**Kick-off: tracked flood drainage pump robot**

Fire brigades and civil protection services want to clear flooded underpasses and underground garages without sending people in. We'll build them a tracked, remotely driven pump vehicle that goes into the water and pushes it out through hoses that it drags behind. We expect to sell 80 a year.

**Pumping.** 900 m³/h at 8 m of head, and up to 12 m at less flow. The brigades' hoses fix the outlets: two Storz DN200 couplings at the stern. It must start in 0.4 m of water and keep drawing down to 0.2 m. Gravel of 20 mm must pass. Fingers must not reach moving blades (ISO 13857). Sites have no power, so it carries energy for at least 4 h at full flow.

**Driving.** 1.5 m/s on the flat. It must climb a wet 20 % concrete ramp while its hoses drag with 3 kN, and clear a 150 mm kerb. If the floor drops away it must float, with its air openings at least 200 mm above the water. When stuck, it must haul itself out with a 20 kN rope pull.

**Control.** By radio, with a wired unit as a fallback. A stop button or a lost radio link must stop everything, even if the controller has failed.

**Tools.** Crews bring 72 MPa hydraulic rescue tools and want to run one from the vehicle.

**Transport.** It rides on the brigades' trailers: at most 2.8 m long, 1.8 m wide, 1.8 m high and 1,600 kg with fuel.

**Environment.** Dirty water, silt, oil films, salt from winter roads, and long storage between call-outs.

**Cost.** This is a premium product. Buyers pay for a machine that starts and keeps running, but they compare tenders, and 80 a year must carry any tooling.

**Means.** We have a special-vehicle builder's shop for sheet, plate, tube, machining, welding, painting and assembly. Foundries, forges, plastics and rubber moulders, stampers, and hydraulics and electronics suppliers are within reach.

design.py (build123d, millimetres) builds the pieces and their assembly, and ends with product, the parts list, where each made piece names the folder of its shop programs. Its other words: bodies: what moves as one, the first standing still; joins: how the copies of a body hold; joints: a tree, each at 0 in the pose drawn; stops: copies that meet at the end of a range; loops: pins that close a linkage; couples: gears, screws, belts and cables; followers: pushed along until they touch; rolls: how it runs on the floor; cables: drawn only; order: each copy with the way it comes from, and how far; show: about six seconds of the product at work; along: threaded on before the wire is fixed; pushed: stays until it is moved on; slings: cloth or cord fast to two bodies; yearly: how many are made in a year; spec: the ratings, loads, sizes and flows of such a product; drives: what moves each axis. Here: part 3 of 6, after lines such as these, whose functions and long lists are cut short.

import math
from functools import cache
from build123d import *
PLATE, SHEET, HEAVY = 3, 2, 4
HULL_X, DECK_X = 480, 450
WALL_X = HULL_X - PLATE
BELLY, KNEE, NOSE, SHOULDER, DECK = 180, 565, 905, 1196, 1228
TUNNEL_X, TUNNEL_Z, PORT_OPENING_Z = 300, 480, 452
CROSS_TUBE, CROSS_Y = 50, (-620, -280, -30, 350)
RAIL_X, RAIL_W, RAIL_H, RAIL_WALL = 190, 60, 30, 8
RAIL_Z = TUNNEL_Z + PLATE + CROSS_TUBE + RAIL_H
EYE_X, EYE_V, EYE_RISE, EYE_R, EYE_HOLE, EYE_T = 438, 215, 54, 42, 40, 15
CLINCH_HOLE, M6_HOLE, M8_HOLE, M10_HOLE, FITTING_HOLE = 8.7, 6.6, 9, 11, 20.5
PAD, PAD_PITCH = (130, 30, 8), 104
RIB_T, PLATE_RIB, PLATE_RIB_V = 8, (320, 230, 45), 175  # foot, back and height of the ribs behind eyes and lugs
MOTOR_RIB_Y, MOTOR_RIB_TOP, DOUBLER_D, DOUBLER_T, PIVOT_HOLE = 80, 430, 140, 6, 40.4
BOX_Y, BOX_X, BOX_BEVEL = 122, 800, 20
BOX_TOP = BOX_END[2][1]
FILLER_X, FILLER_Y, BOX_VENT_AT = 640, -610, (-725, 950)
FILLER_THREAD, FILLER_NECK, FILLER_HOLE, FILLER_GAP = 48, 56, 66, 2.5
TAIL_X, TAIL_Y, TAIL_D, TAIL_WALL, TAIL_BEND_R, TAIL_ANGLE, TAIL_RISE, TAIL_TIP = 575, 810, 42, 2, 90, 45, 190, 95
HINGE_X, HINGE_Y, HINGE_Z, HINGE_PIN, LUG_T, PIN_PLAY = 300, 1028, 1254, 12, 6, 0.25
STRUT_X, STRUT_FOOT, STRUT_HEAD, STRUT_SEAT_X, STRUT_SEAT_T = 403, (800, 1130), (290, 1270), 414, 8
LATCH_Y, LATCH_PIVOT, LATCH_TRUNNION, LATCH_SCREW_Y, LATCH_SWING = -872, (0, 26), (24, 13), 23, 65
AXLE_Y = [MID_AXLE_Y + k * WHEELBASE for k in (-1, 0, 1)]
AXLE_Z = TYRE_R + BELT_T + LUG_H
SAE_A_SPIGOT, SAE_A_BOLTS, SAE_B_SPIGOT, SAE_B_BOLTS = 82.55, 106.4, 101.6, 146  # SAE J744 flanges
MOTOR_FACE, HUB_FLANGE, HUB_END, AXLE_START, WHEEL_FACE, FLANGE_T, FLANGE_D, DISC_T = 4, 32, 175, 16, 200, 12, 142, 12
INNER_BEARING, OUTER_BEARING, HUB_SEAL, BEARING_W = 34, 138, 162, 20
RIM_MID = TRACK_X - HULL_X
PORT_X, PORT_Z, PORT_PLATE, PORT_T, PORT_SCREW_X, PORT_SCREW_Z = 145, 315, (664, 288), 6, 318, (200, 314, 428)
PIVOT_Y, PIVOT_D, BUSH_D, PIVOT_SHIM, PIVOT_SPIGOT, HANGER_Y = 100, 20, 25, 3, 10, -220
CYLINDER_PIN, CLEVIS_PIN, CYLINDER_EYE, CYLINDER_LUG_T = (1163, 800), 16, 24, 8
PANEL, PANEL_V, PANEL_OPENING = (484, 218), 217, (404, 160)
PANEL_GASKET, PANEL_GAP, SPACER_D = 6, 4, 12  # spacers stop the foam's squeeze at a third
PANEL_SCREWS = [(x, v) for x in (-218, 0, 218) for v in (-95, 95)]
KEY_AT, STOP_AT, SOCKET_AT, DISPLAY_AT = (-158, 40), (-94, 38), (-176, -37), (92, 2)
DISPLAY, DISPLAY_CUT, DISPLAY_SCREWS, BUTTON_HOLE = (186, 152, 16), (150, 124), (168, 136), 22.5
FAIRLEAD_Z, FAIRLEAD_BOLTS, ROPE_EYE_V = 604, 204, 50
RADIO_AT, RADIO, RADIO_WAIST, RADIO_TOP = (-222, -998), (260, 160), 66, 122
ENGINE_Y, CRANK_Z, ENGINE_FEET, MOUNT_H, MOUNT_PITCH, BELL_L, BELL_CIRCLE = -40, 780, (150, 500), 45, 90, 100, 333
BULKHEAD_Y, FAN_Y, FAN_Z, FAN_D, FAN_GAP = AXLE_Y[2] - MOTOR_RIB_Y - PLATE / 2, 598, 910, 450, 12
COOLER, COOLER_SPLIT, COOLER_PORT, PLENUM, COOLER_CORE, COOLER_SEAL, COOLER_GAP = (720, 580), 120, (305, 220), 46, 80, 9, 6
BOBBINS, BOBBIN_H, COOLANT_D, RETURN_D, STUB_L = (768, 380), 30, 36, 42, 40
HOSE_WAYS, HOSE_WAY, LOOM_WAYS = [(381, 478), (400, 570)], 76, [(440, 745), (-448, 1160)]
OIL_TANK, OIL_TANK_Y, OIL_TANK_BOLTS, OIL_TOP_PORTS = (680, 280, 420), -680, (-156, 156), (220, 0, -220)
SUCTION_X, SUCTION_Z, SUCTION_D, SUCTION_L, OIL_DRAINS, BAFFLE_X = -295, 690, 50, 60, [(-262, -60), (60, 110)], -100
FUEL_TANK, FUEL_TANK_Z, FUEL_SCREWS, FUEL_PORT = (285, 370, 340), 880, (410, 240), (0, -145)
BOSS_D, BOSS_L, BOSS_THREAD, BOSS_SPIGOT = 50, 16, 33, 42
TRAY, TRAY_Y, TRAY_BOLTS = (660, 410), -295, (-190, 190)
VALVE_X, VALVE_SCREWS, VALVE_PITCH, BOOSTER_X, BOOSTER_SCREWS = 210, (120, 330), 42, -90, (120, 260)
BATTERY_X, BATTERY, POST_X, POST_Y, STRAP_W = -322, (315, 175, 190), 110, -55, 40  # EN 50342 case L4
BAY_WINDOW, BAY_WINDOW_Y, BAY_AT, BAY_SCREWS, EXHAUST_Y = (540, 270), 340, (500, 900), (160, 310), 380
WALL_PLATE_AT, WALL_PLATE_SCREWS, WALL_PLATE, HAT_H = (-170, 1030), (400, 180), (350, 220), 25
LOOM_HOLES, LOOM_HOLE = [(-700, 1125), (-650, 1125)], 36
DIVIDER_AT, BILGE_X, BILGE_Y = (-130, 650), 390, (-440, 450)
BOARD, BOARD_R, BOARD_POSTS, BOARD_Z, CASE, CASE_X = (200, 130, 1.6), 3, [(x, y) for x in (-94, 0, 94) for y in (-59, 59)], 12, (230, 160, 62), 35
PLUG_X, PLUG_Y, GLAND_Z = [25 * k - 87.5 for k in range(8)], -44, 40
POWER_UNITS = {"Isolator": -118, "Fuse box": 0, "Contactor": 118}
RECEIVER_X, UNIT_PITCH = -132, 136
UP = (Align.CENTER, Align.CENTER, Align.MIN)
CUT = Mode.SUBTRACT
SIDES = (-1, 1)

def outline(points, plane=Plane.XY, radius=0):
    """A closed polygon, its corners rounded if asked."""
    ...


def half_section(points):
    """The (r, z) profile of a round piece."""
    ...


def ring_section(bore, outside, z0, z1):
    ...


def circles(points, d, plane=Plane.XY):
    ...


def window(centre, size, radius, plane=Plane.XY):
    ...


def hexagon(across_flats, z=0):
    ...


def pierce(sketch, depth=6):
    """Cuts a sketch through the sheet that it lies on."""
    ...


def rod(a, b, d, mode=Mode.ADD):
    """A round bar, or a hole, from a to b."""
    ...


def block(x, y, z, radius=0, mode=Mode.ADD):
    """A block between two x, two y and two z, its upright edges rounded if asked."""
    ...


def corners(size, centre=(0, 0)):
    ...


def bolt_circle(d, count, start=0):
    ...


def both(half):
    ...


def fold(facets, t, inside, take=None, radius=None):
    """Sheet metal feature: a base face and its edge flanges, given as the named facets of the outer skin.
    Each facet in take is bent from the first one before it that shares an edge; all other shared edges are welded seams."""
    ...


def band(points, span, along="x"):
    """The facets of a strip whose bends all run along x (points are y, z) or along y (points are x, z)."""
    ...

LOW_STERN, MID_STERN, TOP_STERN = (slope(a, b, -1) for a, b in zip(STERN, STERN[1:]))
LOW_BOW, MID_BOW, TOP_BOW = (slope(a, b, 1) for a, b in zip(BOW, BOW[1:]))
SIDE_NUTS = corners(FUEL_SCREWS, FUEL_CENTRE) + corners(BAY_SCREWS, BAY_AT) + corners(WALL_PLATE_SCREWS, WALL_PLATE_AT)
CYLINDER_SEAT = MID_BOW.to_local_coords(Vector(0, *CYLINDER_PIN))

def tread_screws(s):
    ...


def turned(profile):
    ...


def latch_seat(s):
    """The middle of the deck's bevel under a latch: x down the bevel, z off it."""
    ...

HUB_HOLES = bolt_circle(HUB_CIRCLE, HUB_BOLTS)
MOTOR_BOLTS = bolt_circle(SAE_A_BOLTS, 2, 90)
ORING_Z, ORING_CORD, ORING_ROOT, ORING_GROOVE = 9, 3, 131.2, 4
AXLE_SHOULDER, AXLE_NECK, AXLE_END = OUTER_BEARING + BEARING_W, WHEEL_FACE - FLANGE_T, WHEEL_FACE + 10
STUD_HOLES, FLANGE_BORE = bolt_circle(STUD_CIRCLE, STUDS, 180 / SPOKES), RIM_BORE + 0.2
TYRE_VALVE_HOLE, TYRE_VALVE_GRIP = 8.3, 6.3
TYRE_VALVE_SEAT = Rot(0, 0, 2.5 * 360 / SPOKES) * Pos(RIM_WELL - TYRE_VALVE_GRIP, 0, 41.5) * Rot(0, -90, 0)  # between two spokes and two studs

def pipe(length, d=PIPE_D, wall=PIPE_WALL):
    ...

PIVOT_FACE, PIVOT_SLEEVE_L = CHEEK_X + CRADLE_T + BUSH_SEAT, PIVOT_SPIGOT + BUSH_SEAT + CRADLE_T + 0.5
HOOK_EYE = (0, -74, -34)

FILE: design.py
@cache
def make_winch_hook():  # parked on the aft tie bar, which runs along x through its origin
    with BuildPart() as part:
        with BuildSketch(Plane.YZ):
            with BuildLine():
                Polyline((-58, -32), (-12, 5.5), (-4, 6.5), (0, 6.5))
                ThreePointArc((0, 6.5), (6.5, 0), (5.2, -4.1))
                Polyline((5.2, -4.1), (8, -10))
                ThreePointArc((8, -10), (24, 14), (-14, 25))
                Polyline((-14, 25), (-70, -18), (-58, -32))
            make_face()
            with Locations(HOOK_EYE[1:]):
                Circle(19)
                Circle(9, mode=CUT)
        extrude(amount=7, both=True)
    return part.part


# ================================================================ Control panel and fittings
def panel_frame(t, hole):
    extrude(window((0, 0), PANEL, 5), amount=t)
    pierce(circles(PANEL_SCREWS, hole), t)


@cache
def make_panel_gasket():
    with BuildPart() as part:
        panel_frame(PANEL_GASKET, SPACER_D + 0.4)
        pierce(window((0, 0), PANEL_OPENING, 8))
    return part.part


@cache
def make_control_panel():
    with BuildPart() as part:
        panel_frame(PLATE, M6_HOLE)
        pierce(circles([KEY_AT, STOP_AT, SOCKET_AT], BUTTON_HOLE))
        pierce(window(DISPLAY_AT, DISPLAY_CUT, 3))
        pierce(circles(corners(DISPLAY_SCREWS, DISPLAY_AT), 4.5))
    return part.part


DISPLAY_PANE, DISPLAY_BED = (160, 120), 1.5


def display_pane(margin, z):
    return window((0, 6), [side + 2 * margin for side in DISPLAY_PANE], max(margin, 0) + 2, Plane.XY.offset(z))


@cache
def make_display():
    with BuildPart() as part:
        extrude(window((0, 0), DISPLAY[:2], 7), amount=DISPLAY[2])
        chamfer(part.edges().group_by(Axis.Z)[-1], 3)
        extrude(window((0, 0), (DISPLAY_CUT[0] - 2, DISPLAY_CUT[1] - 2), 4), amount=-36)
        extrude(display_pane(DISPLAY_BED, DISPLAY[2]), amount=-4, mode=CUT)
        extrude(circles(corners(DISPLAY_SCREWS), 4), amount=9, mode=CUT)
    return part.part


@cache
def make_display_glass():
    with BuildPart() as part:
        extrude(display_pane(0, DISPLAY[2] - 0.5), amount=-2)
    return part.part


@cache
def make_display_gasket():
    with BuildPart() as part:
        extrude(display_pane(DISPLAY_BED, DISPLAY[2] - 0.5), amount=-3.5)
        extrude(display_pane(0, DISPLAY[2]), amount=-2.5, mode=CUT)
        extrude(display_pane(-5, DISPLAY[2]), amount=-4, mode=CUT)
    return part.part


def panel_barrel(front):
    """A 22 mm panel fitting: its front as an (r, z) profile, thread and contact block behind."""
    revolve(half_section([(0, -52), (10, -52), (10, -14), (11, -14), (11, 0), *front]), Axis.Z)


@cache
def make_stop_switch():
    with BuildPart() as part:
        panel_barrel([(16, 0), (16, 14), (13, 16), (13, 34), (0, 34)])
    return part.part


@cache
def make_stop_button():
    return turned([(0, 34), (19, 34), (20, 36), (20, 44), (16, 49), (0, 51)])


@cache
def make_key_switch():
    with BuildPart() as part:
        panel_barrel([(17, 0), (17, 12), (14, 16), (14, 26), (0, 26)])
        block(both(4), both(21), (24, 42), 3)
    return part.part


@cache
def make_pendant_socket():
    with BuildPart() as part:
        panel_barrel([(18, 0), (18, 4), (14, 4), (14, 26), (0, 26)])
    return part.part


PLUG_END = 104


@cache
def make_pendant_plug():
    with BuildPart() as part:
        revolve(half_section([(14.1, 12), (18, 12), (18, 40), (14, 44), (14, 78), (10, 84), (10, PLUG_END - 6), (6, PLUG_END), (0, PLUG_END), (0, 26), (14.1, 26)]), Axis.Z)
        block(both(5), both(19), (86, 96), 2)
    return part.part


@cache
def make_socket_cap():
    return turned([(0, 0), (17, 0), (18, 1), (18, 16), (14.2, 16), (14.2, 3), (0, 3)])


@cache
def make_panel_nut():
    with BuildPart() as part:
        extrude(hexagon(28), amount=5)
        pierce(circles([(0, 0)], 22))
    return part.part


PENDANT = (66, 190, 54)


@cache
def make_pendant():
    w, h, t = PENDANT
    with BuildPart() as part:
        block(both(w / 2), both(h / 2), (0, t), 8)
        fillet(part.edges().group_by(Axis.Z)[-1], 5)
        for s in SIDES:
            block((s * (w / 2 - 1), s * w), both(h), (t / 2 - 1, t / 2 + 1), mode=CUT)
        block(both(w / 2 - 8), (-h / 2 + 5, -h / 2 + 35), (t - 1, t + 4), 4)
        add(make_pendant_magnet(), mode=CUT)
    return part.part


@cache
def make_pendant_magnet():
    return turned([(0, 0), (21, 0), (21, 6), (0, 6)])


@cache
def make_pendant_button():
    return turned([(0, 0), (11, 0), (11, 4), (9, 6), (0, 6)])


@cache
def make_pendant_stop():
    return turned([(0, 0), (10, 0), (10, 8), (15, 8), (15, 16), (11, 20), (0, 21)])


@cache
def make_pendant_boot():
    return turned([(0, 0), (12, 0), (12, 94), (10, 96), (0, 96)])


@cache
def make_pendant_screw():
    with BuildPart() as part:
        revolve(half_section([(0, 0), (4, 0), (4, 1.2), (2.5, 2.5), (0, 2.5)]), Axis.Z)
        block(both(4), both(0.5), (1.5, 3), mode=CUT)
    return part.part


LEAD_D, LEAD_SLEEVE_L, WINCH_LEAD_D = 7, 72, 10


@cache
def make_lead_sleeve():  # the joint between the pendant's own tail and its lead
    ribs = [(r, 8 * k + z) for k in range(LEAD_SLEEVE_L // 8) for r, z in ((9, 0), (12, 2), (12, 6))]
    return turned([(0, 0), *ribs, (9, LEAD_SLEEVE_L), (0, LEAD_SLEEVE_L)])


@cache
def make_cable_tie():
    with BuildPart() as part:
        with BuildSketch():
            SlotCenterToCenter(WINCH_LEAD_D + 1, WINCH_LEAD_D + 2.6)
            SlotCenterToCenter(WINCH_LEAD_D + 1, WINCH_LEAD_D, mode=CUT)
        extrude(amount=2.4, both=True)
        block(both(4), (WINCH_LEAD_D / 2 + 1, WINCH_LEAD_D / 2 + 6), both(4), 1)
    return part.part


GLAND_R, GLAND_RISE, GLAND_NOSE, GLAND_BORE = 38, 4, 12, 23


@cache
def make_winch_gland():
    top = GLAND_RISE + GLAND_R
    with BuildPart() as part:
        rod((0, 0, -14), (0, 0, 0), 32)
        extrude(hexagon(42), amount=GLAND_RISE + 4)
        rod((GLAND_R - 2, 0, top), (GLAND_R + GLAND_NOSE, 0, top), 38)
        for d, mode in ((33, Mode.ADD), (GLAND_BORE, CUT)):
            revolve(circles([(0, 0)], d, Plane.XY.offset(GLAND_RISE)), Axis((GLAND_R, 0, GLAND_RISE), (0, 1, 0)), 90, mode=mode)
        rod((0, 0, -14), (0, 0, GLAND_RISE), GLAND_BORE, CUT)
        rod((GLAND_R, 0, top), (GLAND_R + GLAND_NOSE, 0, top), GLAND_BORE, CUT)
    return part.part


@cache
def make_gland_nut():
    with BuildPart() as part:
        extrude(hexagon(41), amount=7)
        pierce(circles([(0, 0)], 32), 7)
    return part.part


SHANK = 26  # of every M20 x 1.5 fitting, behind the plate's face


def grommet(hole, t, wall=4):
    r = hole / 2
    return turned([(r - wall, -t - 3), (r - 0.5, -t - 3), (r + 0.8, -t), (r, -t), (r, 0), (r + wall, 0), (r + wall, 3), (r - wall, 3)])


def bulkhead(front):
    """A fitting that a thin nut holds in a plate: its front as an (r, z) profile."""
    revolve(half_section([(0, -SHANK), (10, -SHANK), (10, 0), *front]), Axis.Z)
    extrude(hexagon(27), amount=8)


@cache
def make_tool_coupler():
    with BuildPart() as part:
        bulkhead([(13, 0), (13, 14), (16, 16), (16, 78), (18, 80), (18, 96), (16, 98), (9, 98), (9, 96), (0, 96)])
    return part.part


@cache
def make_tool_nipple():
    with BuildPart() as part:
        bulkhead([(13, 0), (13, 14), (16, 16), (16, 52), (13, 56), (13, 66), (11, 68), (11, 72), (14, 74), (14, 86), (12, 88), (0, 88)])
    return part.part


@cache
def make_bulkhead_union():
    with BuildPart() as part:
        bulkhead([(10, 22), (0, 22)])
    return part.part


ELBOW = (24, 22)


@cache
def make_hose_elbow():
    x, z = ELBOW
    with BuildPart() as part:
        extrude(hexagon(26), amount=12)
        rod((0, 0, 0), (0, 0, z + 12), 25)
        rod((0, 0, z), (x, 0, z), 22)
        rod((0, 0, 0), (0, 0, 12), 20, CUT)
    return part.part


@cache
def make_drain_cock():
    with BuildPart() as part:
        bulkhead([(12, 0), (12, 44), (9, 46), (9, 56), (12, 56), (12, 66), (6, 66), (6, 50), (0, 50)])
        rod((0, 0, 28), (0, 18, 28), 10)
    return part.part


@cache
def make_cock_handle():
    with BuildPart() as part:
        block(both(18), (18, 34), (22, 34), 4)
    return part.part


@cache
def make_work_lamp():
    with BuildPart() as part:
        bulkhead([(0, 0.5)])
        block(both(60), both(36), (8, 44), 8)
    return part.part


@cache
def make_lamp_lens():
    with BuildPart() as part:
        block(both(54), both(30), (44, 48), 6)
    return part.part


@cache
def make_bilge_outlet():
    with BuildPart() as part:
        revolve(half_section([(7.5, -SHANK), (10, -SHANK), (10, 0), (19, 0), (17, 4), (7.5, 4)]), Axis.Z)
    return part.part


@cache
def make_antenna():
    with BuildPart() as part:
        bulkhead([(11, 0), (8, 40), (4, 46), (3, 130), (0, 132)])
    return part.part


FILLER_L, FILLER_TAIL = BOX_TOP + FILLER_GAP - FUEL_TANK_Z - FUEL_TANK[2] / 2 - BOSS_L, 14


@cache
def make_fuel_filler():  # its shoulder seals on the tank's boss, and its bore leaves air a way past a 25 mm nozzle
    end, bore, neck = -FILLER_L - FILLER_TAIL, FILLER_THREAD / 2 - 3.5, FILLER_NECK / 2
    tube = [(0, 0), (neck - 2, 0), (neck - 2, 8 - FILLER_L), (bore, 2 - FILLER_L), (bore, end), (FILLER_THREAD / 2, end), (FILLER_THREAD / 2, -FILLER_L), (neck, -FILLER_L), (neck, 0)]
    with BuildPart() as part:
        revolve(half_section([*tube, (44, 0), (43, 3), (36, 4), (35, 10), (30, 12), (0, 12)]), Axis.Z)
        block(both(22), both(3), (8, 13), mode=CUT)
    return part.part


@cache
def make_filler_grommet():
    return grommet(FILLER_HOLE, SHEET, (FILLER_HOLE - FILLER_NECK) / 2)


@cache
def make_box_vent():
    return turned([(0, -SHANK), (10, -SHANK), (10, 0), (14, 0), (14, 4), (10, 5), (10, 8), (15, 9), (15, 15), (11, 18), (0, 18)])


@cache
def make_tail_pipe():
    with BuildPart() as part:
        with BuildLine(Plane.XZ) as path:
            rise = Line((0, 0), (0, TAIL_RISE))
            bend = JernArc(rise @ 1, rise % 1, TAIL_BEND_R, TAIL_ANGLE)
            Line(bend @ 1, bend @ 1 + (bend % 1) * TAIL_TIP)
        with BuildSketch():
            Circle(TAIL_D / 2)
            Circle(TAIL_D / 2 - TAIL_WALL, mode=CUT)
        sweep(path=path.line)
    return part.part


# ================================================================ Transmitter
RADIO_FOOT, RAIL_TOP = 10, 204
STICKS = [(x, 26) for x in both(52)]
TOGGLES = [(x, -48) for x in (-74, -38, -2, 34, 70)]


@cache
def make_transmitter_base():
    w, d = RADIO[0] - 22, RADIO[1] - 14
    with BuildPart() as part:
        block(both(w / 2), both(d / 2), (RADIO_FOOT, RADIO_WAIST), 12)
        fillet(part.edges().group_by(Axis.Z)[0], 6)
        block(both(w / 2 - 4), both(d / 2 - 4), (RADIO_FOOT + 4, RADIO_WAIST), 8, CUT)
        extrude(circles(corners((w - 34, d - 34)), 16), amount=RADIO_FOOT + 1)
        for s in SIDES:
            for x in (-92, -74, -56, 56, 74, 92):
                block((x - 3, x + 3), (s * (d / 2 - 1), s * (d / 2 + 5)), (RADIO_FOOT + 20, RADIO_WAIST))
            block(both(46), (s * (d / 2 - 1.5), s * d), (RADIO_FOOT + 20, RADIO_WAIST), mode=CUT)
        with BuildSketch(Plane.YZ.offset(1 - w / 2)):  # the stop button's guard
            with Locations((0, 38)):
                RegularPolygon(27, 8, major_radius=False, rotation=22.5)
                RegularPolygon(23, 8, major_radius=False, rotation=22.5, mode=CUT)
        extrude(amount=-11)
    return part.part


@cache
def make_transmitter_top():
    w, d = RADIO
    with BuildPart() as part:
        block(both(w / 2), both(d / 2), (RADIO_WAIST, RADIO_TOP))
        chamfer(part.edges().filter_by(Axis.Z), 9)
        fillet(part.edges().group_by(Axis.Z)[-1], 2)
        block(both(w / 2 - 16), both(d / 2 - 12), (RADIO_WAIST, RADIO_TOP - 4), 6, CUT)
        for s in SIDES:
            for k in range(-4, 5):
                block((23 * k - 4, 23 * k + 4), (s * (d / 2 - 4), s * d), (RADIO_WAIST + 14, RADIO_TOP - 14), mode=CUT)
        block((-w, -w / 2 + 5), both(60), (RADIO_WAIST + 18, RADIO_TOP - 12), mode=CUT)
    return part.part


@cache
def make_transmitter_guard():
    w, d = RADIO
    with BuildPart() as part:
        with BuildSketch(Plane.XY.offset(RADIO_TOP)):
            RectangleRounded(w + 44, d + 30, 44)
            RectangleRounded(w + 4, d - 10, 26, mode=CUT)
        extrude(amount=RAIL_TOP - RADIO_TOP)
        crest = [(-170, 0), (-84, 0), (-30, -24), (40, -22), (110, -4), (170, -4)]
        extrude(outline([(x, RAIL_TOP + z) for x, z in crest] + [(x, RAIL_TOP + z - 22) for x, z in crest[::-1]], Plane.XZ, 6), amount=d, both=True, mode=Mode.INTERSECT)
        for x, y in corners((w - 28, d - 22)):
            loft([window((x * k, y * k), (22, 14), 5, Plane.XY.offset(z)).faces()[0] for k, z in ((1, RADIO_TOP), (1.14, RAIL_TOP - 14))])
        for s in SIDES:
            extrude(outline([(-24, RADIO_TOP), (24, RADIO_TOP), (34, RAIL_TOP - 14), (-34, RAIL_TOP - 14)], Plane.YZ.offset(s * (w / 2 - 6))), amount=3, dir=(s * 1, 0, 0))
            block((s * (w / 2 - 6), s * (w / 2 + 8)), both(34), (RAIL_TOP - 22, RAIL_TOP - 12))
    return part.part


@cache
def make_joystick():
    with BuildPart() as part:
        revolve(half_section([(0, 0), (30, 0), (30, 6), (23, 9), (24, 14), (16, 18), (17, 23), (9, 28), (6, 38), (12, 48), (12, 56), (7, 62), (0, 63)]), Axis.Z)
    return part.part


@cache
def make_stick_gimbal():
    with BuildPart() as part:
        block(both(32), both(32), (-42, 0), 4)
    return part.part


@cache
def make_toggle():
    return turned([(0, 0), (8, 0), (8, 5), (4, 9), (2, 12), (3, 32), (0, 34)])


@cache
def make_transmitter_button():
    return turned([(0, 0), (9, 0), (9, 6), (6, 10), (0, 11)])


@cache
def make_transmitter_stop():
    return turned([(0, 0), (11, 0), (11, 10), (17, 10), (17, 20), (13, 24), (0, 25)])


@cache
def make_radio_module():
    with BuildPart() as part:
        block((-100, 10), both(55), (0, 8), 3)
        block((6, 100), both(40), (0, 26), 4)
    return part.part


# ================================================================ Power unit
def along_y(profile, x=0, z=0):
    """Revolves an (r, y) profile about a line along the hull."""
    revolve(outline([(x + r, y) for r, y in profile], Plane.XY.offset(z)), Axis((x, 0, z), (0, 1, 0)))


ENGINE_FOOT_Z = RAIL_Z + MOUNT_H - CRANK_Z
BELL_HOLES = bolt_circle(BELL_CIRCLE, 8, 22.5)  # SAE 5 housing
COOLANT_PORTS = [(-170, 505, FAN_Z - CRANK_Z + z) for z in both(COOLER_PORT[1])]
FUEL_INLETS = [(215, 250, 130), (215, 290, 130)]


@cache
def make_engine():
    with BuildPart() as part:
        along_y([(150, 0), (178, 0), (178, 70), (150, 92), (0, 92), (0, 40), (150, 40)])
        block(both(125), (90, 560), (-90, 240), 16)
        extrude(outline([(-122, -90), (122, -90), (100, -190), (-100, -190)], Plane.XZ.offset(-130), 14), amount=-400)
        block(both(105), (100, 550), (240, 335), 12)
        extrude(outline([(-82, 330), (82, 330), (70, 400), (-70, 400)], Plane.XZ.offset(-115), 16), amount=-420)
        rod((0, 480, 398), (0, 480, 412), 50)
        extrude(outline([(-110, -70), (110, -70), (160, 120), (60, 230), (-90, 230)], Plane.XZ.offset(-555), 24), amount=-22)
        rod((0, 570, 0), (0, 596, 0), 140)
        rod((0, 570, FAN_Z - CRANK_Z), (0, FAN_Y, FAN_Z - CRANK_Z), 100)
        rod((0, 10, 0), (0, 45, 0), 280)
        rod((0, -34, 0), (0, 12, 0), 40)
        for y in ENGINE_FEET:
            block(both(RAIL_X + 22), (y - 30, y + 30), (ENGINE_FOOT_Z, ENGINE_FOOT_Z + 10), 6)
            extrude(outline([(-165, ENGINE_FOOT_Z + 9), (165, ENGINE_FOOT_Z + 9), (124, -40), (-124, -40)], Plane.XZ.offset(-y)), amount=8, both=True)
        rod((125, 130, 290), (125, 470, 290), 64)
        block((120, 200), (210, 400), (70, 190), 10)
        rod((110, 330, -20), (215, 330, -20), 84)
        for x, y, z in FUEL_INLETS:
            rod((x - 20, y, z), (x, y, z), 14)
        for x, y, z in COOLANT_PORTS:
            rod((0, y, z), (x + 40, y, z), 50)
            rod((0, y, z), (x, y, z), COOLANT_D)
        pierce(circles([(x, y) for x in both(RAIL_X) for y in ENGINE_FEET], M10_HOLE, Plane.XY.offset(ENGINE_FOOT_Z)), 11)
        extrude(circles(BELL_HOLES, 10, Plane.XZ), amount=-24, mode=CUT)
    return part.part


EXHAUST_MOUTH = (-290, EXHAUST_Y - ENGINE_Y, BAY_AT[1] - CRANK_Z)


@cache
def make_exhaust_manifold():
    x, y, z = EXHAUST_MOUTH
    with BuildPart() as part:
        rod((-145, 130, 285), (-145, 470, 285), 54)
        for port in (160, 255, 350, 445):
            rod((-105, port, 285), (-145, port, 285), 42)
        rod((-215, y - 150, 275), (-215, y - 80, 275), 124)
        rod((-215, y - 90, 275), (-215, y + 26, 275), 56)
        rod((-215, y, 275), (-215, y, z - 25), 50)
        rod((-215, y, z), (x, y, z), 46)
    return part.part


@cache
def make_engine_fan():  # blows forward; more than half of its blades' depth runs in the shroud's ring
    with BuildPart() as part:
        revolve(half_section([(0, 0), (35, 0), (35, 24), (75, 24), (75, 54), (0, 54)]), Axis.Z)
        with Locations(*[Rot(0, 0, 360 * k / 7) * Pos(FAN_D / 2 - 82, 0, 39) * Rot(24, 0, 0) for k in range(7)]):
            Box(160, 60, 3)
    return part.part


GOVERNOR_PLUGS = [(176, 150, 105), (150, 150, 150)]


@cache
def make_engine_governor():
    with BuildPart() as part:
        block((130, 196), (GOVERNOR_PLUGS[0][1], 210), (85, 175), 6)
    return part.part


@cache
def make_starter():
    with BuildPart() as part:
        along_y([(0, 92), (24, 92), (24, 180), (36, 186), (36, 330), (0, 336)], -161, 10)
        rod((-150, 200, 58), (-150, 290, 58), 44)
    return part.part


@cache
def make_alternator():
    with BuildPart() as part:
        along_y([(0, 526), (50, 526), (58, 534), (58, 570), (30, 578), (30, 596), (0, 596)], 200, 250)
        block((105, 170), (530, 538), (245, 270))
    return part.part


@cache
def make_air_cleaner():
    with BuildPart() as part:
        along_y([(0, 170), (70, 170), (78, 178), (78, 230), (74, 230), (74, 470), (30, 490), (30, 520), (0, 520)], 0, 490)
        block(both(30), (280, 380), (400, 430))
        rod((0, 420, 490), (156, 420, 490), 50)
        rod((130, 420, 490), (130, 420, 322), 48)
    return part.part


@cache
def make_engine_mount():
    with BuildPart() as part:
        block(both(28), both(MOUNT_PITCH / 2 + 14), (0, HEAVY), 10)
        revolve(half_section([(0, 3), (28, 3), (27, 22), (21, 36), (21, MOUNT_H), (0, MOUNT_H)]), Axis.Z)
        pierce(circles([(0, y) for y in both(MOUNT_PITCH / 2)], M8_HOLE))
        rod((0, 0, MOUNT_H), (0, 0, MOUNT_H - 20), 10, CUT)
    return part.part


OIL_PUMP_BOLTS = bolt_circle(SAE_B_BOLTS, 2)

@cache
def make_bell_housing():
    with BuildPart() as part:
        revolve(half_section([(140, 0), (178, 0), (178, 12), (150, 12), (92, BELL_L), (SAE_B_SPIGOT / 2, BELL_L), (SAE_B_SPIGOT / 2, BELL_L - 24), (96, BELL_L - 24)]), Axis.Z)
        pierce(circles(BELL_HOLES, M10_HOLE), 12)
        rod((0, 0, BELL_L - 24), (0, 0, 0), 100, CUT)
        extrude(circles(OIL_PUMP_BOLTS, 12, Plane.XY.offset(BELL_L)), amount=-24, mode=CUT)
    return part.part


@cache
def make_drive_coupling():
    return turned([(20, 4), (38, 4), (38, 30), (46, 30), (46, 48), (38, 48), (38, 74), (11, 74), (11, 36), (20, 36)])


OIL_PUMP_L, OIL_OUTLETS, OIL_INLET_L = 250, (70, 160), 105
OIL_INLET = Plane((0, 0, 112), z_dir=(SUCTION_X, SUCTION_Z - CRANK_Z, 0))


@cache
def make_oil_pump():
    with BuildPart() as part:
        with BuildSketch():
            Circle(60)
            SlotOverall(174, 36)
        extrude(amount=14)
        rod((0, 0, 0), (0, 0, -9), SAE_B_SPIGOT - 0.05)
        rod((0, 0, 0), (0, 0, -60), 22)
        for z in ((14, 108), (108, 116), (116, 204), (204, OIL_PUMP_L)):
            grow = 3 * (z[1] - z[0] < 50)
            block(both(54 + grow), both(66 + grow), z, 18)
        for z in OIL_OUTLETS:
            rod((0, 60, z), (0, 88, z), 28)
        extrude(circles([(0, 0)], SUCTION_D, OIL_INLET), amount=OIL_INLET_L)
        pierce(circles(OIL_PUMP_BOLTS, 13.5), 14)
    return part.part


BOBBIN_TOP = BOBBIN_H - COOLER_GAP


def cooler_core(x):
    """A finned core between a top and a bottom tank, ahead of the shroud."""
    front, top = PLENUM + COOLER_CORE, COOLER[1] / 2
    block(x, (PLENUM, front), both(top), 3)
    with Locations(*[(sum(x) / 2, front, 20 * k) for k in range(-9, 10)]):
        Box(x[1] - x[0] - 24, 8, 8, mode=CUT)


@cache
def make_radiator():  # with the shroud and the pipes of both coolers
    (x, z), (u, v), ring = [side / 2 for side in COOLER], COOLER_PORT, FAN_D / 2 + FAN_GAP
    with BuildPart() as part:
        block(both(x), (0, PLENUM), both(z))
        block(both(x - 5), (5, PLENUM), both(z - 5), mode=CUT)
        rod((0, -34, 0), (0, 1, 0), 2 * (ring + PLATE))
        rod((0, -34, 0), (0, 6, 0), 2 * ring, CUT)
        cooler_core((-x, COOLER_SPLIT))
        rod((-u, PLENUM + COOLER_CORE / 2, z - 1), (-u, PLENUM + COOLER_CORE / 2, z + 22), 46)
        for port_x, port_z in corners((2 * u, 2 * v)):
            rod((port_x, -STUB_L, port_z), (port_x, PLENUM, port_z), COOLANT_D if port_x < 0 else RETURN_D)
        for ear_x, ear_z in corners(BOBBINS):
            extrude(window((ear_x - math.copysign(5, ear_x), ear_z), (46, 44), 3, Plane.XZ.offset(-BOBBIN_TOP)), amount=-6)
        pierce(circles(corners(BOBBINS), M8_HOLE, Plane.XZ.offset(-BOBBIN_TOP)))
    return part.part


@cache
def make_oil_cooler():
    with BuildPart() as part:
        cooler_core((COOLER_SPLIT, COOLER[0] / 2))
    return part.part


@cache
def make_cooler_seal():
    with BuildPart() as part:
        extrude(window((0, 0), COOLER, 10), amount=COOLER_SEAL)
        pierce(window((0, 0), [side - 30 for side in COOLER], 4), COOLER_SEAL)
    return part.part


@cache
def make_cooler_mount():
    return turned([(0, -18), (4, -18), (4, 0), (20, 0), (20, BOBBIN_H), (4, BOBBIN_H), (4, BOBBIN_H - 12), (0, BOBBIN_H - 12)])


TAIL_SEAT = (TAIL_Y - BAY_AT[0], 100, WALL_X - TAIL_X)


@cache
def make_silencer():
    (x, y, z), aft, front = TAIL_SEAT, EXHAUST_Y - BAY_AT[0] - 40, TAIL_SEAT[0] + 40
    with BuildPart() as part:
        revolve(outline([(aft, 0), (aft, 80), (aft + 13, 95), (front - 13, 95), (front, 80), (front, 0)], Plane.XY.offset(z - 20)), Axis((0, 0, z - 20), (1, 0, 0)))
        for u in both(BAY_SCREWS[0] / 2):
            block((u - 15, u + 15), both(BAY_SCREWS[1] / 2 + 14), (0, HEAVY), 5)
            block((u - 3, u + 3), both(60), (z, 1))
        pierce(circles(corners(BAY_SCREWS), M6_HOLE))
        rod((x, 60, z), (x, y + 28, z), TAIL_D + 4)
        rod((x, y + 8, z), (x, y + 24, z), TAIL_D + 10)
        rod((x, y, z), (x, y + 30, z), TAIL_D, CUT)
        rod((EXHAUST_Y - BAY_AT[0], 0, z), (EXHAUST_Y - BAY_AT[0], 0, 30), 46)
    return part.part


# ================================================================ Tanks and valves
def boss_profile(spigot):
    r = (spigot + BOSS_D - BOSS_SPIGOT) / 2
    return [(spigot / 2 - 0.2, -SHEET), (spigot / 2 - 0.2, 0), (r, 0), (r, BOSS_L - 1), (r - 1, BOSS_L)]


@cache
def make_tank_boss():  # M33 x 2
    return turned([(BOSS_THREAD / 2, -SHEET), *boss_profile(BOSS_SPIGOT), (BOSS_THREAD / 2, BOSS_L)])


@cache
def make_filler_boss():  # M48 x 2
    return turned([(FILLER_THREAD / 2, -SHEET), *boss_profile(FILLER_NECK), (FILLER_THREAD / 2, BOSS_L)])


FILLER_SEAT = Plane((0, FUEL_TANK[2] / 2, WALL_X - FILLER_X), x_dir=(1, 0, 0), z_dir=(0, 1, 0))


@cache
def make_fuel_tank_shell():
    depth, length, height = FUEL_TANK
    with BuildPart() as part:
        fold(band([(height / 2, 0), (height / 2, -depth), (-height / 2, -depth), (-height / 2, 0)], both(length / 2)), SHEET, (0, 0, -9), [1, 0, 2])
        pierce(circles([(0, 0)], FILLER_NECK, FILLER_SEAT))
    return part.part


def tank_end(half, high):
    """The plate that shuts the end of a U-shaped shell, inside its bends."""
    r = 1.25 * SHEET
    extrude(outline([(-half, 0), (half, 0), (half, high - r), (half - r, high), (r - half, high), (-half, high - r)]), amount=SHEET)


@cache
def make_fuel_tank_end():
    with BuildPart() as part:
        tank_end(FUEL_TANK[2] / 2 - SHEET, FUEL_TANK[0] - SHEET)
    return part.part


@cache
def make_fuel_tank_flange():
    with BuildPart() as part:
        extrude(window((0, 10), (FUEL_SCREWS[0] + 28, FUEL_TANK[2] + 56), 10), amount=PLATE)
        pierce(circles(corners(FUEL_SCREWS), M6_HOLE))
        pierce(circles([FUEL_PORT], BOSS_SPIGOT))
    return part.part


@cache
def make_oil_tank_shell():
    width, length, height = OIL_TANK
    with BuildPart() as part:
        fold(band([(-width / 2, 0), (-width / 2, height), (width / 2, height), (width / 2, 0)], both(length / 2), "y"), SHEET, (0, 0, 9), [1, 0, 2])
        pierce(circles([(x, 0) for x in OIL_TOP_PORTS], BOSS_SPIGOT, Plane.XY.offset(height)))
    return part.part


OIL_FLOOR = RAIL_Z + HEAVY


@cache
def make_oil_tank_back():
    with BuildPart() as part:
        tank_end(OIL_TANK[0] / 2 - SHEET, OIL_TANK[2] - SHEET)
    return part.part


@cache
def make_oil_tank_front():
    with BuildPart() as part:
        add(make_oil_tank_back())
        pierce(circles([(SUCTION_X, SUCTION_Z - OIL_FLOOR)], SUCTION_D + 0.4))
    return part.part


@cache
def make_oil_tank_base():
    with BuildPart() as part:
        extrude(window((0, 0), (OIL_TANK[0] + 16, 2 * OIL_TANK_BOLTS[1] + 28), 8), amount=HEAVY)
        pierce(circles([(x, y) for x in both(RAIL_X) for y in OIL_TANK_BOLTS], M8_HOLE))
        pierce(circles(OIL_DRAINS, BOSS_SPIGOT))
    return part.part


@cache
def make_oil_tank_baffle():  # returning oil gives up its air before it reaches the suction side
    half = [(OIL_TANK[1] / 2 - SHEET - 70, 0), (OIL_TANK[1] / 2 - SHEET, 70), (OIL_TANK[1] / 2 - SHEET, 260)]
    with BuildPart() as part:
        extrude(outline(half + [(-x, y) for x, y in half[::-1]]), amount=SHEET)
    return part.part


@cache
def make_suction_stub():
    return pipe(SUCTION_L, SUCTION_D)


def tank_fitting(front):
    """What screws into a tank boss, on a bonded seal: its front as an (r, z) profile."""
    revolve(half_section([(0, -14), (BOSS_THREAD / 2, -14), (BOSS_THREAD / 2, 0), *front]), Axis.Z)
    extrude(hexagon(41), amount=8)


@cache
def make_drain_elbow():
    with BuildPart() as part:
        tank_fitting([(12, 0), (12, 28), (0, 28)])
        rod((0, 0, 17), (28, 0, 17), 14)
    return part.part


FILTER_PORT = (62, 40)


@cache
def make_return_filter():
    with BuildPart() as part:
        tank_fitting([(18, 0), (18, 12), (46, 16), (46, 64), (48, 64), (48, 170), (36, 184), (0, 186)])
        rod((0, 0, FILTER_PORT[1]), (FILTER_PORT[0], 0, FILTER_PORT[1]), RETURN_D)
        revolve(ring_section(28, 30, -300, -14), Axis.Z)  # ends under the oil's level
    return part.part


@cache
def make_breather():
    with BuildPart() as part:
        tank_fitting([(16, 0), (16, 24), (38, 24), (38, 56), (30, 64), (0, 66)])
    return part.part


@cache
def make_oil_sensor():
    with BuildPart() as part:
        tank_fitting([(14, 0), (14, 36), (0, 36)])
        rod((0, 0, 0), (0, 0, -300), 12)
    return part.part


@cache
def make_fuel_sender():
    with BuildPart() as part:
        tank_fitting([(17, 0), (17, 24), (0, 24)])
        for y in both(8):
            rod((0, y, 20), (0, y, 34), 11)
    return part.part


TRAY_NUTS = corners(VALVE_SCREWS, (VALVE_X, 0)) + corners(BOOSTER_SCREWS, (BOOSTER_X, 0))


@cache
def make_valve_tray():
    with BuildPart() as part:
        extrude(window((0, 0), TRAY, 15), amount=HEAVY)
        pierce(window(((VALVE_X + BOOSTER_X) / 2, 0), (130, 300), 30))
        pierce(circles([(x, y) for x in both(RAIL_X) for y in TRAY_BOLTS], M8_HOLE))
        pierce(circles(TRAY_NUTS, CLINCH_HOLE))
    return part.part


VALVE_TOP, TANK_PORT = 112, (0, 172, 50)


def valve_port(section, s):
    """The mouth of port A (s = -1) or B (1) of a section, counted from aft."""
    return (s * 28, (section - 3.5) * VALVE_PITCH * 7 / 8 + s * 9, VALVE_TOP)


@cache
def make_valve_bank():
    with BuildPart() as part:
        block(both(74), both(VALVE_SCREWS[1] / 2 + 12), (0, 8), 6)
        block(both(56), both(3.5 * VALVE_PITCH + 2), (7, 88))
        for section in range(8):
            y = valve_port(section, 0)[1]
            block(both(60), (y - 16, y + 16), (7, 94), 2)
            for s in SIDES:
                x, py, z = valve_port(section, s)
                rod((x, py, 90), (x, py, z), 22)
                if section > 1:
                    rod((s * 58, y, 50), (s * 112, y, 50), 33)
                    block((s * 76, s * 102), (y - 13, y + 13), (60, 82))
        rod((0, 0, TANK_PORT[2]), TANK_PORT, RETURN_D)
        pierce(circles(corners(VALVE_SCREWS), M6_HOLE), 8)
    return part.part


BOOSTER_PORTS = [(x, y, 124) for x in (4, -36) for y in (-50, -80)]


@cache
def make_tool_booster():
    with BuildPart() as part:
        block(both(74), both(BOOSTER_SCREWS[1] / 2 + 12), (0, 8), 6)
        block(both(48), (-110, 90), (7, 108), 4)
        rod((0, 80, 60), (0, 150, 60), 70)
        for x, y, z in BOOSTER_PORTS:
            rod((x, y, 100), (x, y, z), 18)
        pierce(circles(corners(BOOSTER_SCREWS), M6_HOLE), 8)
    return part.part


DIVIDER_X = (-30, 0, 30)
DIVIDER_OUT = [(x, z) for x in DIVIDER_X for z in (20, 48)]


@cache
def make_flow_divider():
    with BuildPart() as part:
        block(both(PAD_PITCH / 2 + 10), both(14), (0, 6), 4)
        block(both(44), both(36), (0, 66), 3)
        for x, z in DIVIDER_OUT:
            rod((x, -30, z), (x, -48, z), 20)
        for x in both(22):
            rod((x, 30, 46), (x, 48, 46), 22)
        for x in DIVIDER_X:
            rod((x, 30, 18), (x, 48, 18), 14)
        pierce(circles([(x, 0) for x in both(PAD_PITCH / 2)], M6_HOLE))
    return part.part


BILGE_MOUTH = (30, 0, 112)


@cache
def make_bilge_pump():
    x, _, z = BILGE_MOUTH
    with BuildPart() as part:
        block(both(PAD_PITCH / 2 + 10), both(14), (0, 6), 6)
        revolve(half_section([(0, 0), (34, 0), (34, 28), (30, 32), (24, 34), (24, 96), (18, 102), (0, 102)]), Axis.Z)
        with PolarLocations(34, 12, 15):
            with Locations((0, 0, 16)):
                Box(6, 4, 14, mode=CUT)
        rod((x, 0, 26), (x, 0, z), 19)
        pierce(circles([(u, 0) for u in both(PAD_PITCH / 2)], M6_HOLE))
    return part.part


# ================================================================ Electrics
@cache
def make_battery():
    w, d, h = BATTERY
    with BuildPart() as part:
        Box(w, d, h, align=UP)
        fillet(part.edges(), 5)
        extrude(circles([(x, POST_Y) for x in both(POST_X)], 18, Plane.XY.offset(h)), amount=18)
    return part.part


POST_FUSE = (75, 28)  # its length beyond the post, and its height


@cache
def make_battery_fuse():
    with BuildPart() as part:
        block((-25, POST_FUSE[0]), both(25), (2, POST_FUSE[1]), 6)
        rod((0, 0, 0), (0, 0, 20), 18, CUT)
    return part.part


@cache
def make_grommet():
    return grommet(LOOM_HOLE, PLATE)


@cache
def make_hose_grommet():
    return grommet(HOSE_WAY, PLATE)


BATTERY_Y, BATTERY_SPAN = sum(CROSS_Y[2:]) / 2, (CROSS_Y[3] - CROSS_Y[2]) / 2
BATTERY_HOLES = [(x, 0) for x in both(BATTERY_SPAN)]


@cache
def make_battery_tray():
    half = BATTERY[1] / 2 + PLATE + 0.5
    with BuildPart() as part:
        fold(band([(-half, 30), (-half, 0), (half, 0), (half, 30)], both(BATTERY_SPAN + 25)), PLATE, (0, 0, 9), [1, 0, 2])
        pierce(circles(BATTERY_HOLES, M8_HOLE))
    return part.part


@cache
def make_battery_strap():
    x = BATTERY[0] / 2 + SHEET + 0.5
    half = [(x, BATTERY[2] + SHEET), (x, SHEET), (BATTERY_SPAN + 18, SHEET)]
    with BuildPart() as part:
        fold(band([(-u, z) for u, z in half[::-1]] + half, both(STRAP_W / 2), "y"), SHEET, (0, 0, 9), [2, 1, 3, 0, 4])
        pierce(circles(BATTERY_HOLES, M8_HOLE))
    return part.part


UNIT_HOLES = [(0, y) for y in both(UNIT_PITCH / 2)]
POWER_NUTS = [(x, y) for x in POWER_UNITS.values() for _, y in UNIT_HOLES]
CASE_EARS = [(x, y) for x in both(CASE[0] / 2 + 12) for y in both(50)]
CONTROL_NUTS = [(CASE_X + x, y) for x, y in CASE_EARS] + [(RECEIVER_X, y) for _, y in UNIT_HOLES]


def wall_plate(nuts):
    half = [(WALL_PLATE[0] / 2 + 4, HAT_H), (WALL_PLATE[0] / 2 + 4, SHEET), (WALL_PLATE_SCREWS[0] / 2 + 14, SHEET)]
    with BuildPart() as part:
        fold(band([(-x, z) for x, z in half[::-1]] + half, both(WALL_PLATE[1] / 2), "y"), SHEET, (0, 0, 0), [2, 1, 3, 0, 4])
        pierce(circles(corners(WALL_PLATE_SCREWS), M6_HOLE))
        pierce(circles(nuts, CLINCH_HOLE, Plane.XY.offset(HAT_H)))
    return part.part


@cache
def make_power_plate():
    return wall_plate(POWER_NUTS)


@cache
def make_control_plate():
    return wall_plate(CONTROL_NUTS)


def eared_box(width, height):
    """A bought unit with a mounting ear above and below."""
    block(both(14), both(UNIT_PITCH / 2 + 10), (0, 6), 6)
    block(both(width / 2), both(54), (0, height), 6)
    pierce(circles(UNIT_HOLES, M6_HOLE))


@cache
def make_isolator():
    with BuildPart() as part:
        eared_box(70, 44)
        rod((0, 0, 40), (0, 0, 56), 44)
        block(both(6), both(28), (54, 72), 4)
    return part.part


@cache
def make_fuse_box():
    with BuildPart() as part:
        eared_box(130, 40)
        block(both(60), both(49), (40, 58), 6)
    return part.part


@cache
def make_contactor():
    with BuildPart() as part:
        eared_box(80, 48)
        extrude(circles(corners((44, 60)), 14, Plane.XY.offset(48)), amount=14)
    return part.part


@cache
def make_receiver():
    with BuildPart() as part:
        eared_box(56, 42)
    return part.part


LID_HOLES = corners((CASE[0] - 14, CASE[1] - 14))


@cache
def make_control_box():
    w, d, h = CASE
    with BuildPart() as part:
        block(both(w / 2), both(d / 2), (0, h), 7)
        for y in both(50):
            block(both(w / 2 + 22), (y - 11, y + 11), (0, 6), 6)
        block(both(w / 2 - 4), both(d / 2 - 4), (3, h), 4, CUT)
        extrude(circles(LID_HOLES, 11), amount=h)
        extrude(circles(BOARD_POSTS, 7), amount=BOARD_Z)
        extrude(circles(LID_HOLES, 4, Plane.XY.offset(h)), amount=-12, mode=CUT)
        extrude(circles(BOARD_POSTS, 3, Plane.XY.offset(BOARD_Z)), amount=-8.5, mode=CUT)
        pierce(circles([(x, GLAND_Z) for x in PLUG_X], 16, Plane.XZ.offset(d / 2)), 4.5)
        pierce(circles(CASE_EARS, M6_HOLE))
    return part.part


@cache
def make_control_box_lid():
    with BuildPart() as part:
        block(both(CASE[0] / 2), both(CASE[1] / 2), (0, HEAVY), 7)
        pierce(circles(LID_HOLES, 4.5))
    return part.part


@cache
def make_valve_board():
    with BuildPart() as part:
        extrude(window((0, 0), BOARD[:2], BOARD_R), amount=BOARD[2])
        pierce(circles(BOARD_POSTS, 3.2))
    return part.part


@cache
def make_cable_gland():
    with BuildPart() as part:
        revolve(half_section([(4.5, -8), (8, -8), (8, 0), (7.6, 3.5), (7.6, 5.5), (10.6, 5.5), (10.6, 19), (7.6, 25), (4.5, 25)]), Axis.Z)
        extrude(hexagon(19), amount=3.5)
        pierce(circles([(0, 0)], 9))
    return part.part


# ================================================================ Standard fasteners
HEXAGONS = {4: 7, 6: 10, 8: 13, 10: 16, 12: 18, 20: 30}
HEAD_HEIGHTS = {6: 4, 8: 5.3, 10: 6.4, 12: 7.5}
BUTTON_HEADS = {4: (7.6, 2.2), 5: (9.5, 2.75), 6: (10.5, 3.3), 8: (14, 4.4)}
SOCKET_HEADS = {3: (5.5, 2.5), 4: (7, 3), 6: (10, 5), 8: (13, 6), 10: (16, 8), 12: (18, 10)}


@cache
def make_screw(standard, d, length):
    with BuildPart() as part:
        revolve(half_section([(0, -length), (d / 2 - 0.1 * min(d, 6), -length), (d / 2, 0.1 * min(d, 6) - length), (d / 2, 0), (0, 0)]), Axis.Z)
        if standard == "ISO4017":
            extrude(hexagon(HEXAGONS[d]), amount=HEAD_HEIGHTS[d])
        elif standard == "ISO4762":
            rod((0, 0, 0), (0, 0, d), SOCKET_HEADS[d][0])
            extrude(hexagon(SOCKET_HEADS[d][1], d), amount=-0.55 * d, mode=CUT)
        else:
            head, high = BUTTON_HEADS[d]
            revolve(half_section([(0, 0), (head / 2, 0), (head / 2, 0.15 * high), (0.42 * head, 0.55 * high), (0.24 * head, high), (0, high)]), Axis.Z)
            extrude(hexagon(0.6 * d, high), amount=-0.6 * high, mode=CUT)
    return part.part


@cache
def make_nut(d, height, collar=0):
    with BuildPart() as part:
        extrude(hexagon(HEXAGONS[d]), amount=height)
        if collar:
            rod((0, 0, height), (0, 0, height + collar), 0.9 * HEXAGONS[d])
        pierce(circles([(0, 0)], d), height + collar)
    return part.part


@cache
def make_clinch_nut(d, shank, outside, height):
    return turned([(d / 2, -0.9), (shank / 2, -0.9), (shank / 2, 0), (outside / 2, 0), (outside / 2, height), (d / 2, height)])


@cache
def make_washer(bore, outside, t):
    return turned([(bore / 2, 0), (outside / 2, 0), (outside / 2, t), (bore / 2, t)])


@cache
def make_e_clip(groove, outside, t):
    with BuildPart() as part:
        revolve(ring_section(groove, outside, 0, t), Axis.Z)
        block((0, outside), both(0.4 * groove), (0, t), mode=CUT)
    return part.part


# ================================================================ Where each copy lies
AT, PLACE, JOINS = {}, {}, []
FLIP, INWARD, HERE = Rot(180, 0, 0), Rot(0, 180, 0), Location()


def frame(origin, z, x=None):
    return Plane(origin, x_dir=x, z_dir=z).location


def lay(piece, *places):
    """Adds copies of a piece, and gives their names."""
    names = [f"{piece}-{len(AT.get(piece, [])) + k + 1}" for k in range(len(places))]
    AT.setdefault(piece, []).extend(places)
    PLACE.update(zip(names, places))
    return names


def on(base, points, z=0, turn=HERE):
    return [base * Pos(x, y, z) * turn for x, y in points]


def join(kind, names, *others):
    JOINS.extend([name, other, kind] for name in names for group in others for other in group)
    return names


def way_of(place, local=(0, 0, 1)):
    return tuple(round(v, 5) + 0 for v in (place * Pos(*local)).position - place.position)


def put(names, travel, local=(0, 0, 1), way=None):
    """Steps of the order: each copy comes along its own z, or as said; those that come the same way share a step."""
    steps = {}
    for name in names:
        steps.setdefault(way or way_of(PLACE[name], local), []).append(name)
    return [{"put": copies, "from": list(w), "travel": travel} for w, copies in steps.items()]


def bring(names, lift, *moves):
    """A step with several moves, listed from the copies' place outward: first along their own z."""
    return [{"put": names, "path": [[lift * v for v in way_of(PLACE[names[0]])], *map(list, moves)]}]


def first(names):
    return [{"put": names}]


def group(name, steps, way, travel):
    return [{"group": name, "steps": steps}, {"put": ["@" + name], "from": list(way), "travel": travel}]


def clinched(base, points, t, sheet, size="M6"):
    """Self-clinching nuts behind a sheet whose face is z = 0 of base."""
    return join("press", lay(f"Clinch nut {size}", *on(base, points, -t, FLIP)), sheet)


def thin_nuts(places, t):
    return lay("Thin nut M20", *[at * Pos(0, 0, -t) * FLIP for at in places])


def wall(s, y, z):
    """On the inside of a hull side: z inward, y up."""
    return frame((s * WALL_X, y, z), (-s, 0, 0), (0, -s, 0))


ABOVE, BELOW, AFT, AHEAD, BACK, HOIST = (0, 0, 1), (0, 0, -1), (0, -1, 0), (0, 1, 0), (0, 0, -1), (0, 0, 800)
stern_low, stern_mid, stern_top = LOW_STERN.location, MID_STERN.location, TOP_STERN.location

# ---- Hull weldment: MIG-welded in a jig, leak-tested and painted
floor = lay("Hull floor", HERE)
sides = dict(zip(SIDES, ([n] for n in lay("Hull side", Pos(PLATE - 2 * HULL_X, 0, 0), HERE))))
stern, bow, deck = lay("Stern plate", HERE), lay("Bow plate", HERE), lay("Deck", HERE)
join("weld", floor + stern + bow + deck, *sides.values())
join("weld", floor + deck, stern, bow)
members = join("weld", lay("Cross member", *[Pos(0, y, TUNNEL_Z + PLATE + CROSS_TUBE / 2) for y in CROSS_Y]), floor, *sides.values())
partition = join("weld", lay("Bulkhead", HERE), floor, *sides.values())
rails = join("weld", lay("Rail", *[frame((x, 0, RAIL_Z), BELOW, AHEAD) for x in both(RAIL_X)]), members, stern, partition)
stools = [join("weld", lay("Battery stool", Pos(BATTERY_X, y, RAIL_Z) * FLIP), [member])[0] for y, member in zip(CROSS_Y[2:], members[2:])]
stern_ribs = join("weld", lay("Stern rib", *[Pos(x, 0, 0) for x in both(RAIL_X)]), stern)
JOINS += [[rib, rail, "weld"] for rib, rail in zip(stern_ribs, rails)]
backer = join("weld", lay("Winch backer", *on(stern_mid, [(0, 0)], -PLATE, INWARD)), stern, stern_ribs)
port_bars = join("weld", lay("Port bar", *on(stern_low, [(x, PORT_SCREW_Z[1] - BELLY) for x in both(PORT_SCREW_X)], -PLATE, INWARD)), stern, floor)
eye_ribs = [(x, PLATE_RIB_V) for x in both(EYE_X)]
stern_ribs += join("weld", lay("Plate rib", *on(stern_top, eye_ribs, -PLATE, INWARD)), stern)
bow_ribs = join("weld", lay("Plate rib", *on(TOP_BOW.location, eye_ribs, -PLATE, INWARD), *on(MID_BOW.location, [(0, PLATE_RIB_V)], -PLATE, INWARD)), bow)
hanger = join("weld", lay("Pipe hanger", frame((0, HANGER_Y, PORT_Z), AFT, (1, 0, 0))), floor)
pivots = [frame((s * PIVOT_FACE, PIVOT_Y, PORT_Z), (s, 0, 0)) for s in SIDES]
bosses = join("weld", lay("Pivot boss", *pivots), floor)
doublers = [join("weld", lay("Pivot doubler", frame((s * TUNNEL_X, PIVOT_Y, PORT_Z), (-s, 0, 0))), floor, [boss])[0] for s, boss in zip(SIDES, bosses)]
motor_ribs = [n for s in SIDES for n in join("weld", lay("Motor rib", *[frame((0, y + dy, 0), (0, -s, 0), (s, 0, 0)) for y in AXLE_Y for dy in both(MOTOR_RIB_Y)]), floor, sides[s])]
bilge_seats = [Pos(s * BILGE_X, y, BELLY + PLATE) * Rot(0, 0, 90) for s in SIDES for y in BILGE_Y]
floor_pads = join("weld", lay("Pad", *bilge_seats), floor)
eyes = join("weld", lay("Lifting eye", *on(stern_top, [(x, EYE_V) for x in both(EYE_X)])), stern)
eyes += join("weld", lay("Lifting eye", *on(stern_mid, [(RAIL_X, ROPE_EYE_V)])), stern)  # holds the end of a doubled winch rope, in line with a stern rib
eyes += join("weld", lay("Lifting eye", *on(TOP_BOW.location, [(x, EYE_V) for x in both(EYE_X)])), bow)
cylinder_lugs = join("weld", lay("Cylinder lug", *on(MID_BOW.location, [(x, CYLINDER_SEAT.Y) for x in both((CYLINDER_EYE + CYLINDER_LUG_T + 1) / 2)])), bow)
guard = join("weld", lay("Cylinder guard", HERE), bow)
deck_lugs = join("weld", lay("Deck lug", *[Pos(x + dx, HINGE_Y, DECK) for x in both(HINGE_X) for dx in both(LUG_T + 1)]), deck)
axles = [frame((s * HULL_X, y, AXLE_Z), (s, 0, 0), (0, 0, 1)) for s in SIDES for y in AXLE_Y]
stern_nuts = clinched(stern_top * Pos(0, PANEL_V, 0), PANEL_SCREWS, PLATE, stern)
deck_nuts = [n for s in SIDES for n in clinched(latch_seat(s), [(0, y) for y in both(LATCH_SCREW_Y)], PLATE, deck, "M5")]
hull_steps = first(floor) + put(bosses, 60) + put(hanger, 320, way=BELOW) + put(floor_pads, 320) + put(motor_ribs, 200, (1, 0, 0))
for doubler in doublers:
    hull_steps += bring([doubler], 12, (0, 0, -300))
box_steps, box_decks = [], {}
for s in SIDES:
    out, word = (s, 0, 0), "Left" if s < 0 else "Right"
    seats = join("weld", lay("Motor seat", *axles[3 * (s > 0):][:3]), sides[s])
    nuts = clinched(wall(s, 0, 0), [(-s * y, z) for y, z in SIDE_NUTS], PLATE, sides[s])
    inner = join("weld", lay("Pad", wall(s, *DIVIDER_AT)) + lay("Hull strut bracket", wall(s, *STRUT_FOOT)), sides[s])
    hull_steps += group(f"{word} side", first(sides[s]) + put(seats, 30) + put(inner, 30) + put(nuts, 20), out, 100)
    shell, lid = lay(f"{word} box shell", HERE), lay(f"{word} box deck", HERE)
    box_decks[s] = lid
    face = lay("Box face", Pos(0, BOX_Y, 0) * Rot(0, 0, 90 - 90 * s) * Pos(0, -BOX_Y, 0))
    join("weld", shell + lid, sides[s], face)
    join("weld", lid, shell)
    lid_nuts = clinched(Pos(0, 0, BOX_TOP), tread_screws(s), SHEET, lid)
    box_steps += put(shell, 340, way=out) + group(f"{word} box lid", first(lid) + put(lid_nuts, 20), ABOVE, 100) + put(face, 60, way=out)
hull_steps += put(members + partition, 800) + put(rails + stools, 720, BACK)
hull_steps += group("stern", first(stern) + put(backer + port_bars, 160) + put(stern_ribs, 220, way=AHEAD) + put(stern_nuts, 130), AFT, 300)
hull_steps += group("bow", first(bow) + put(bow_ribs, 220, way=AFT), AHEAD, 200)
hull_steps += group("deck", first(deck) + put(deck_lugs, 20) + put(deck_nuts, 40), ABOVE, 60) + put(eyes + cylinder_lugs, 90) + put(guard, 150, way=AHEAD) + box_steps

# ---- Wheels: hub, motor, rim and tyre
wheel_bodies, wheel_drives, tyres, hub_steps, wheel_steps = [], [], [], [], []
for k, at in enumerate(axles):
    out, step = way_of(at), lambda z, turn=HERE: at * Pos(0, 0, z) * turn
    housing, axle, flange = lay("Hub housing", at), lay("Axle", at), lay("Axle flange", step(AXLE_NECK))
    studs = join("press", lay("Wheel stud", *on(at, STUD_HOLES, AXLE_NECK)), flange)
    races = [step(INNER_BEARING), step(AXLE_SHOULDER, FLIP)]
    cones, cups = join("press", lay("Bearing cone", *races), axle), join("press", lay("Bearing cup", *races), housing)
    seal, ring = join("press", lay("Hub seal", step(HUB_SEAL)), housing), lay("Hub O-ring", step(ORING_Z))
    nut = lay("Axle nut", step(INNER_BEARING - 12))
    motor, shaft = lay("Brake motor", step(MOTOR_FACE)), lay("Brake motor shaft", step(MOTOR_FACE))
    rim, tyre = lay("Rim", step(RIM_MID)), lay("Tyre", step(RIM_MID))
    valve_seat = step(RIM_MID) * TYRE_VALVE_SEAT
    air_valve, valve_nut = lay("Tyre valve", valve_seat), lay("Thin nut M8", valve_seat * Pos(0, 0, -TYRE_VALVE_GRIP) * FLIP * Rot(0, 0, 90))
    wheel_nuts = lay("Wheel nut", *on(at, STUD_HOLES, WHEEL_FACE + DISC_T))
    join("weld", flange, axle)
    join("press", shaft, axle)  # splined, and a push fit on the spline's root, H7/k6
    join("press", tyre, rim)
    hub = first(housing) + put(cones[1:] + cups[1:], 60, way=out) + put(seal, 30)
    hub += group(f"axle {k + 1}", first(axle) + put(flange, 40) + put(studs, 200, BACK), out, 180)
    hub += put(cones[:1] + cups[:1], 70, BACK) + put(nut, 50, BACK) + [{"put": ring, "in_place": "opened"}] + put(motor + shaft, 80, BACK)
    hub += put(lay("Cap screw M12x35", *on(at, MOTOR_BOLTS, MOTOR_FACE - 14, FLIP)), 200)
    hub_steps += group(f"hub {k + 1}", hub, out, 220) + put(lay("Cap screw M10x30", *on(at, HUB_HOLES, HUB_FLANGE)), 240)
    wheel_steps += group(f"wheel {k + 1}", first(rim) + bring(air_valve, 12.5, (100 * out[0], 0, 0)) + put(valve_nut, 40) + [{"put": tyre, "in_place": "opened"}], out, 320)
    wheel_steps += put(wheel_nuts, 120)
    wheel_bodies.append(axle + flange + studs + cones + nut + shaft + rim + air_valve + valve_nut + tyre + wheel_nuts)
    wheel_drives.append(motor + shaft)
    tyres += tyre

# ---- Tracks: each is built flat, wrapped round its three soft tyres and closed by its pin.
# As it is drawn closed, it is listed before the wheels and its outer guides after them
belts, track_steps, guide_steps = {}, [], []
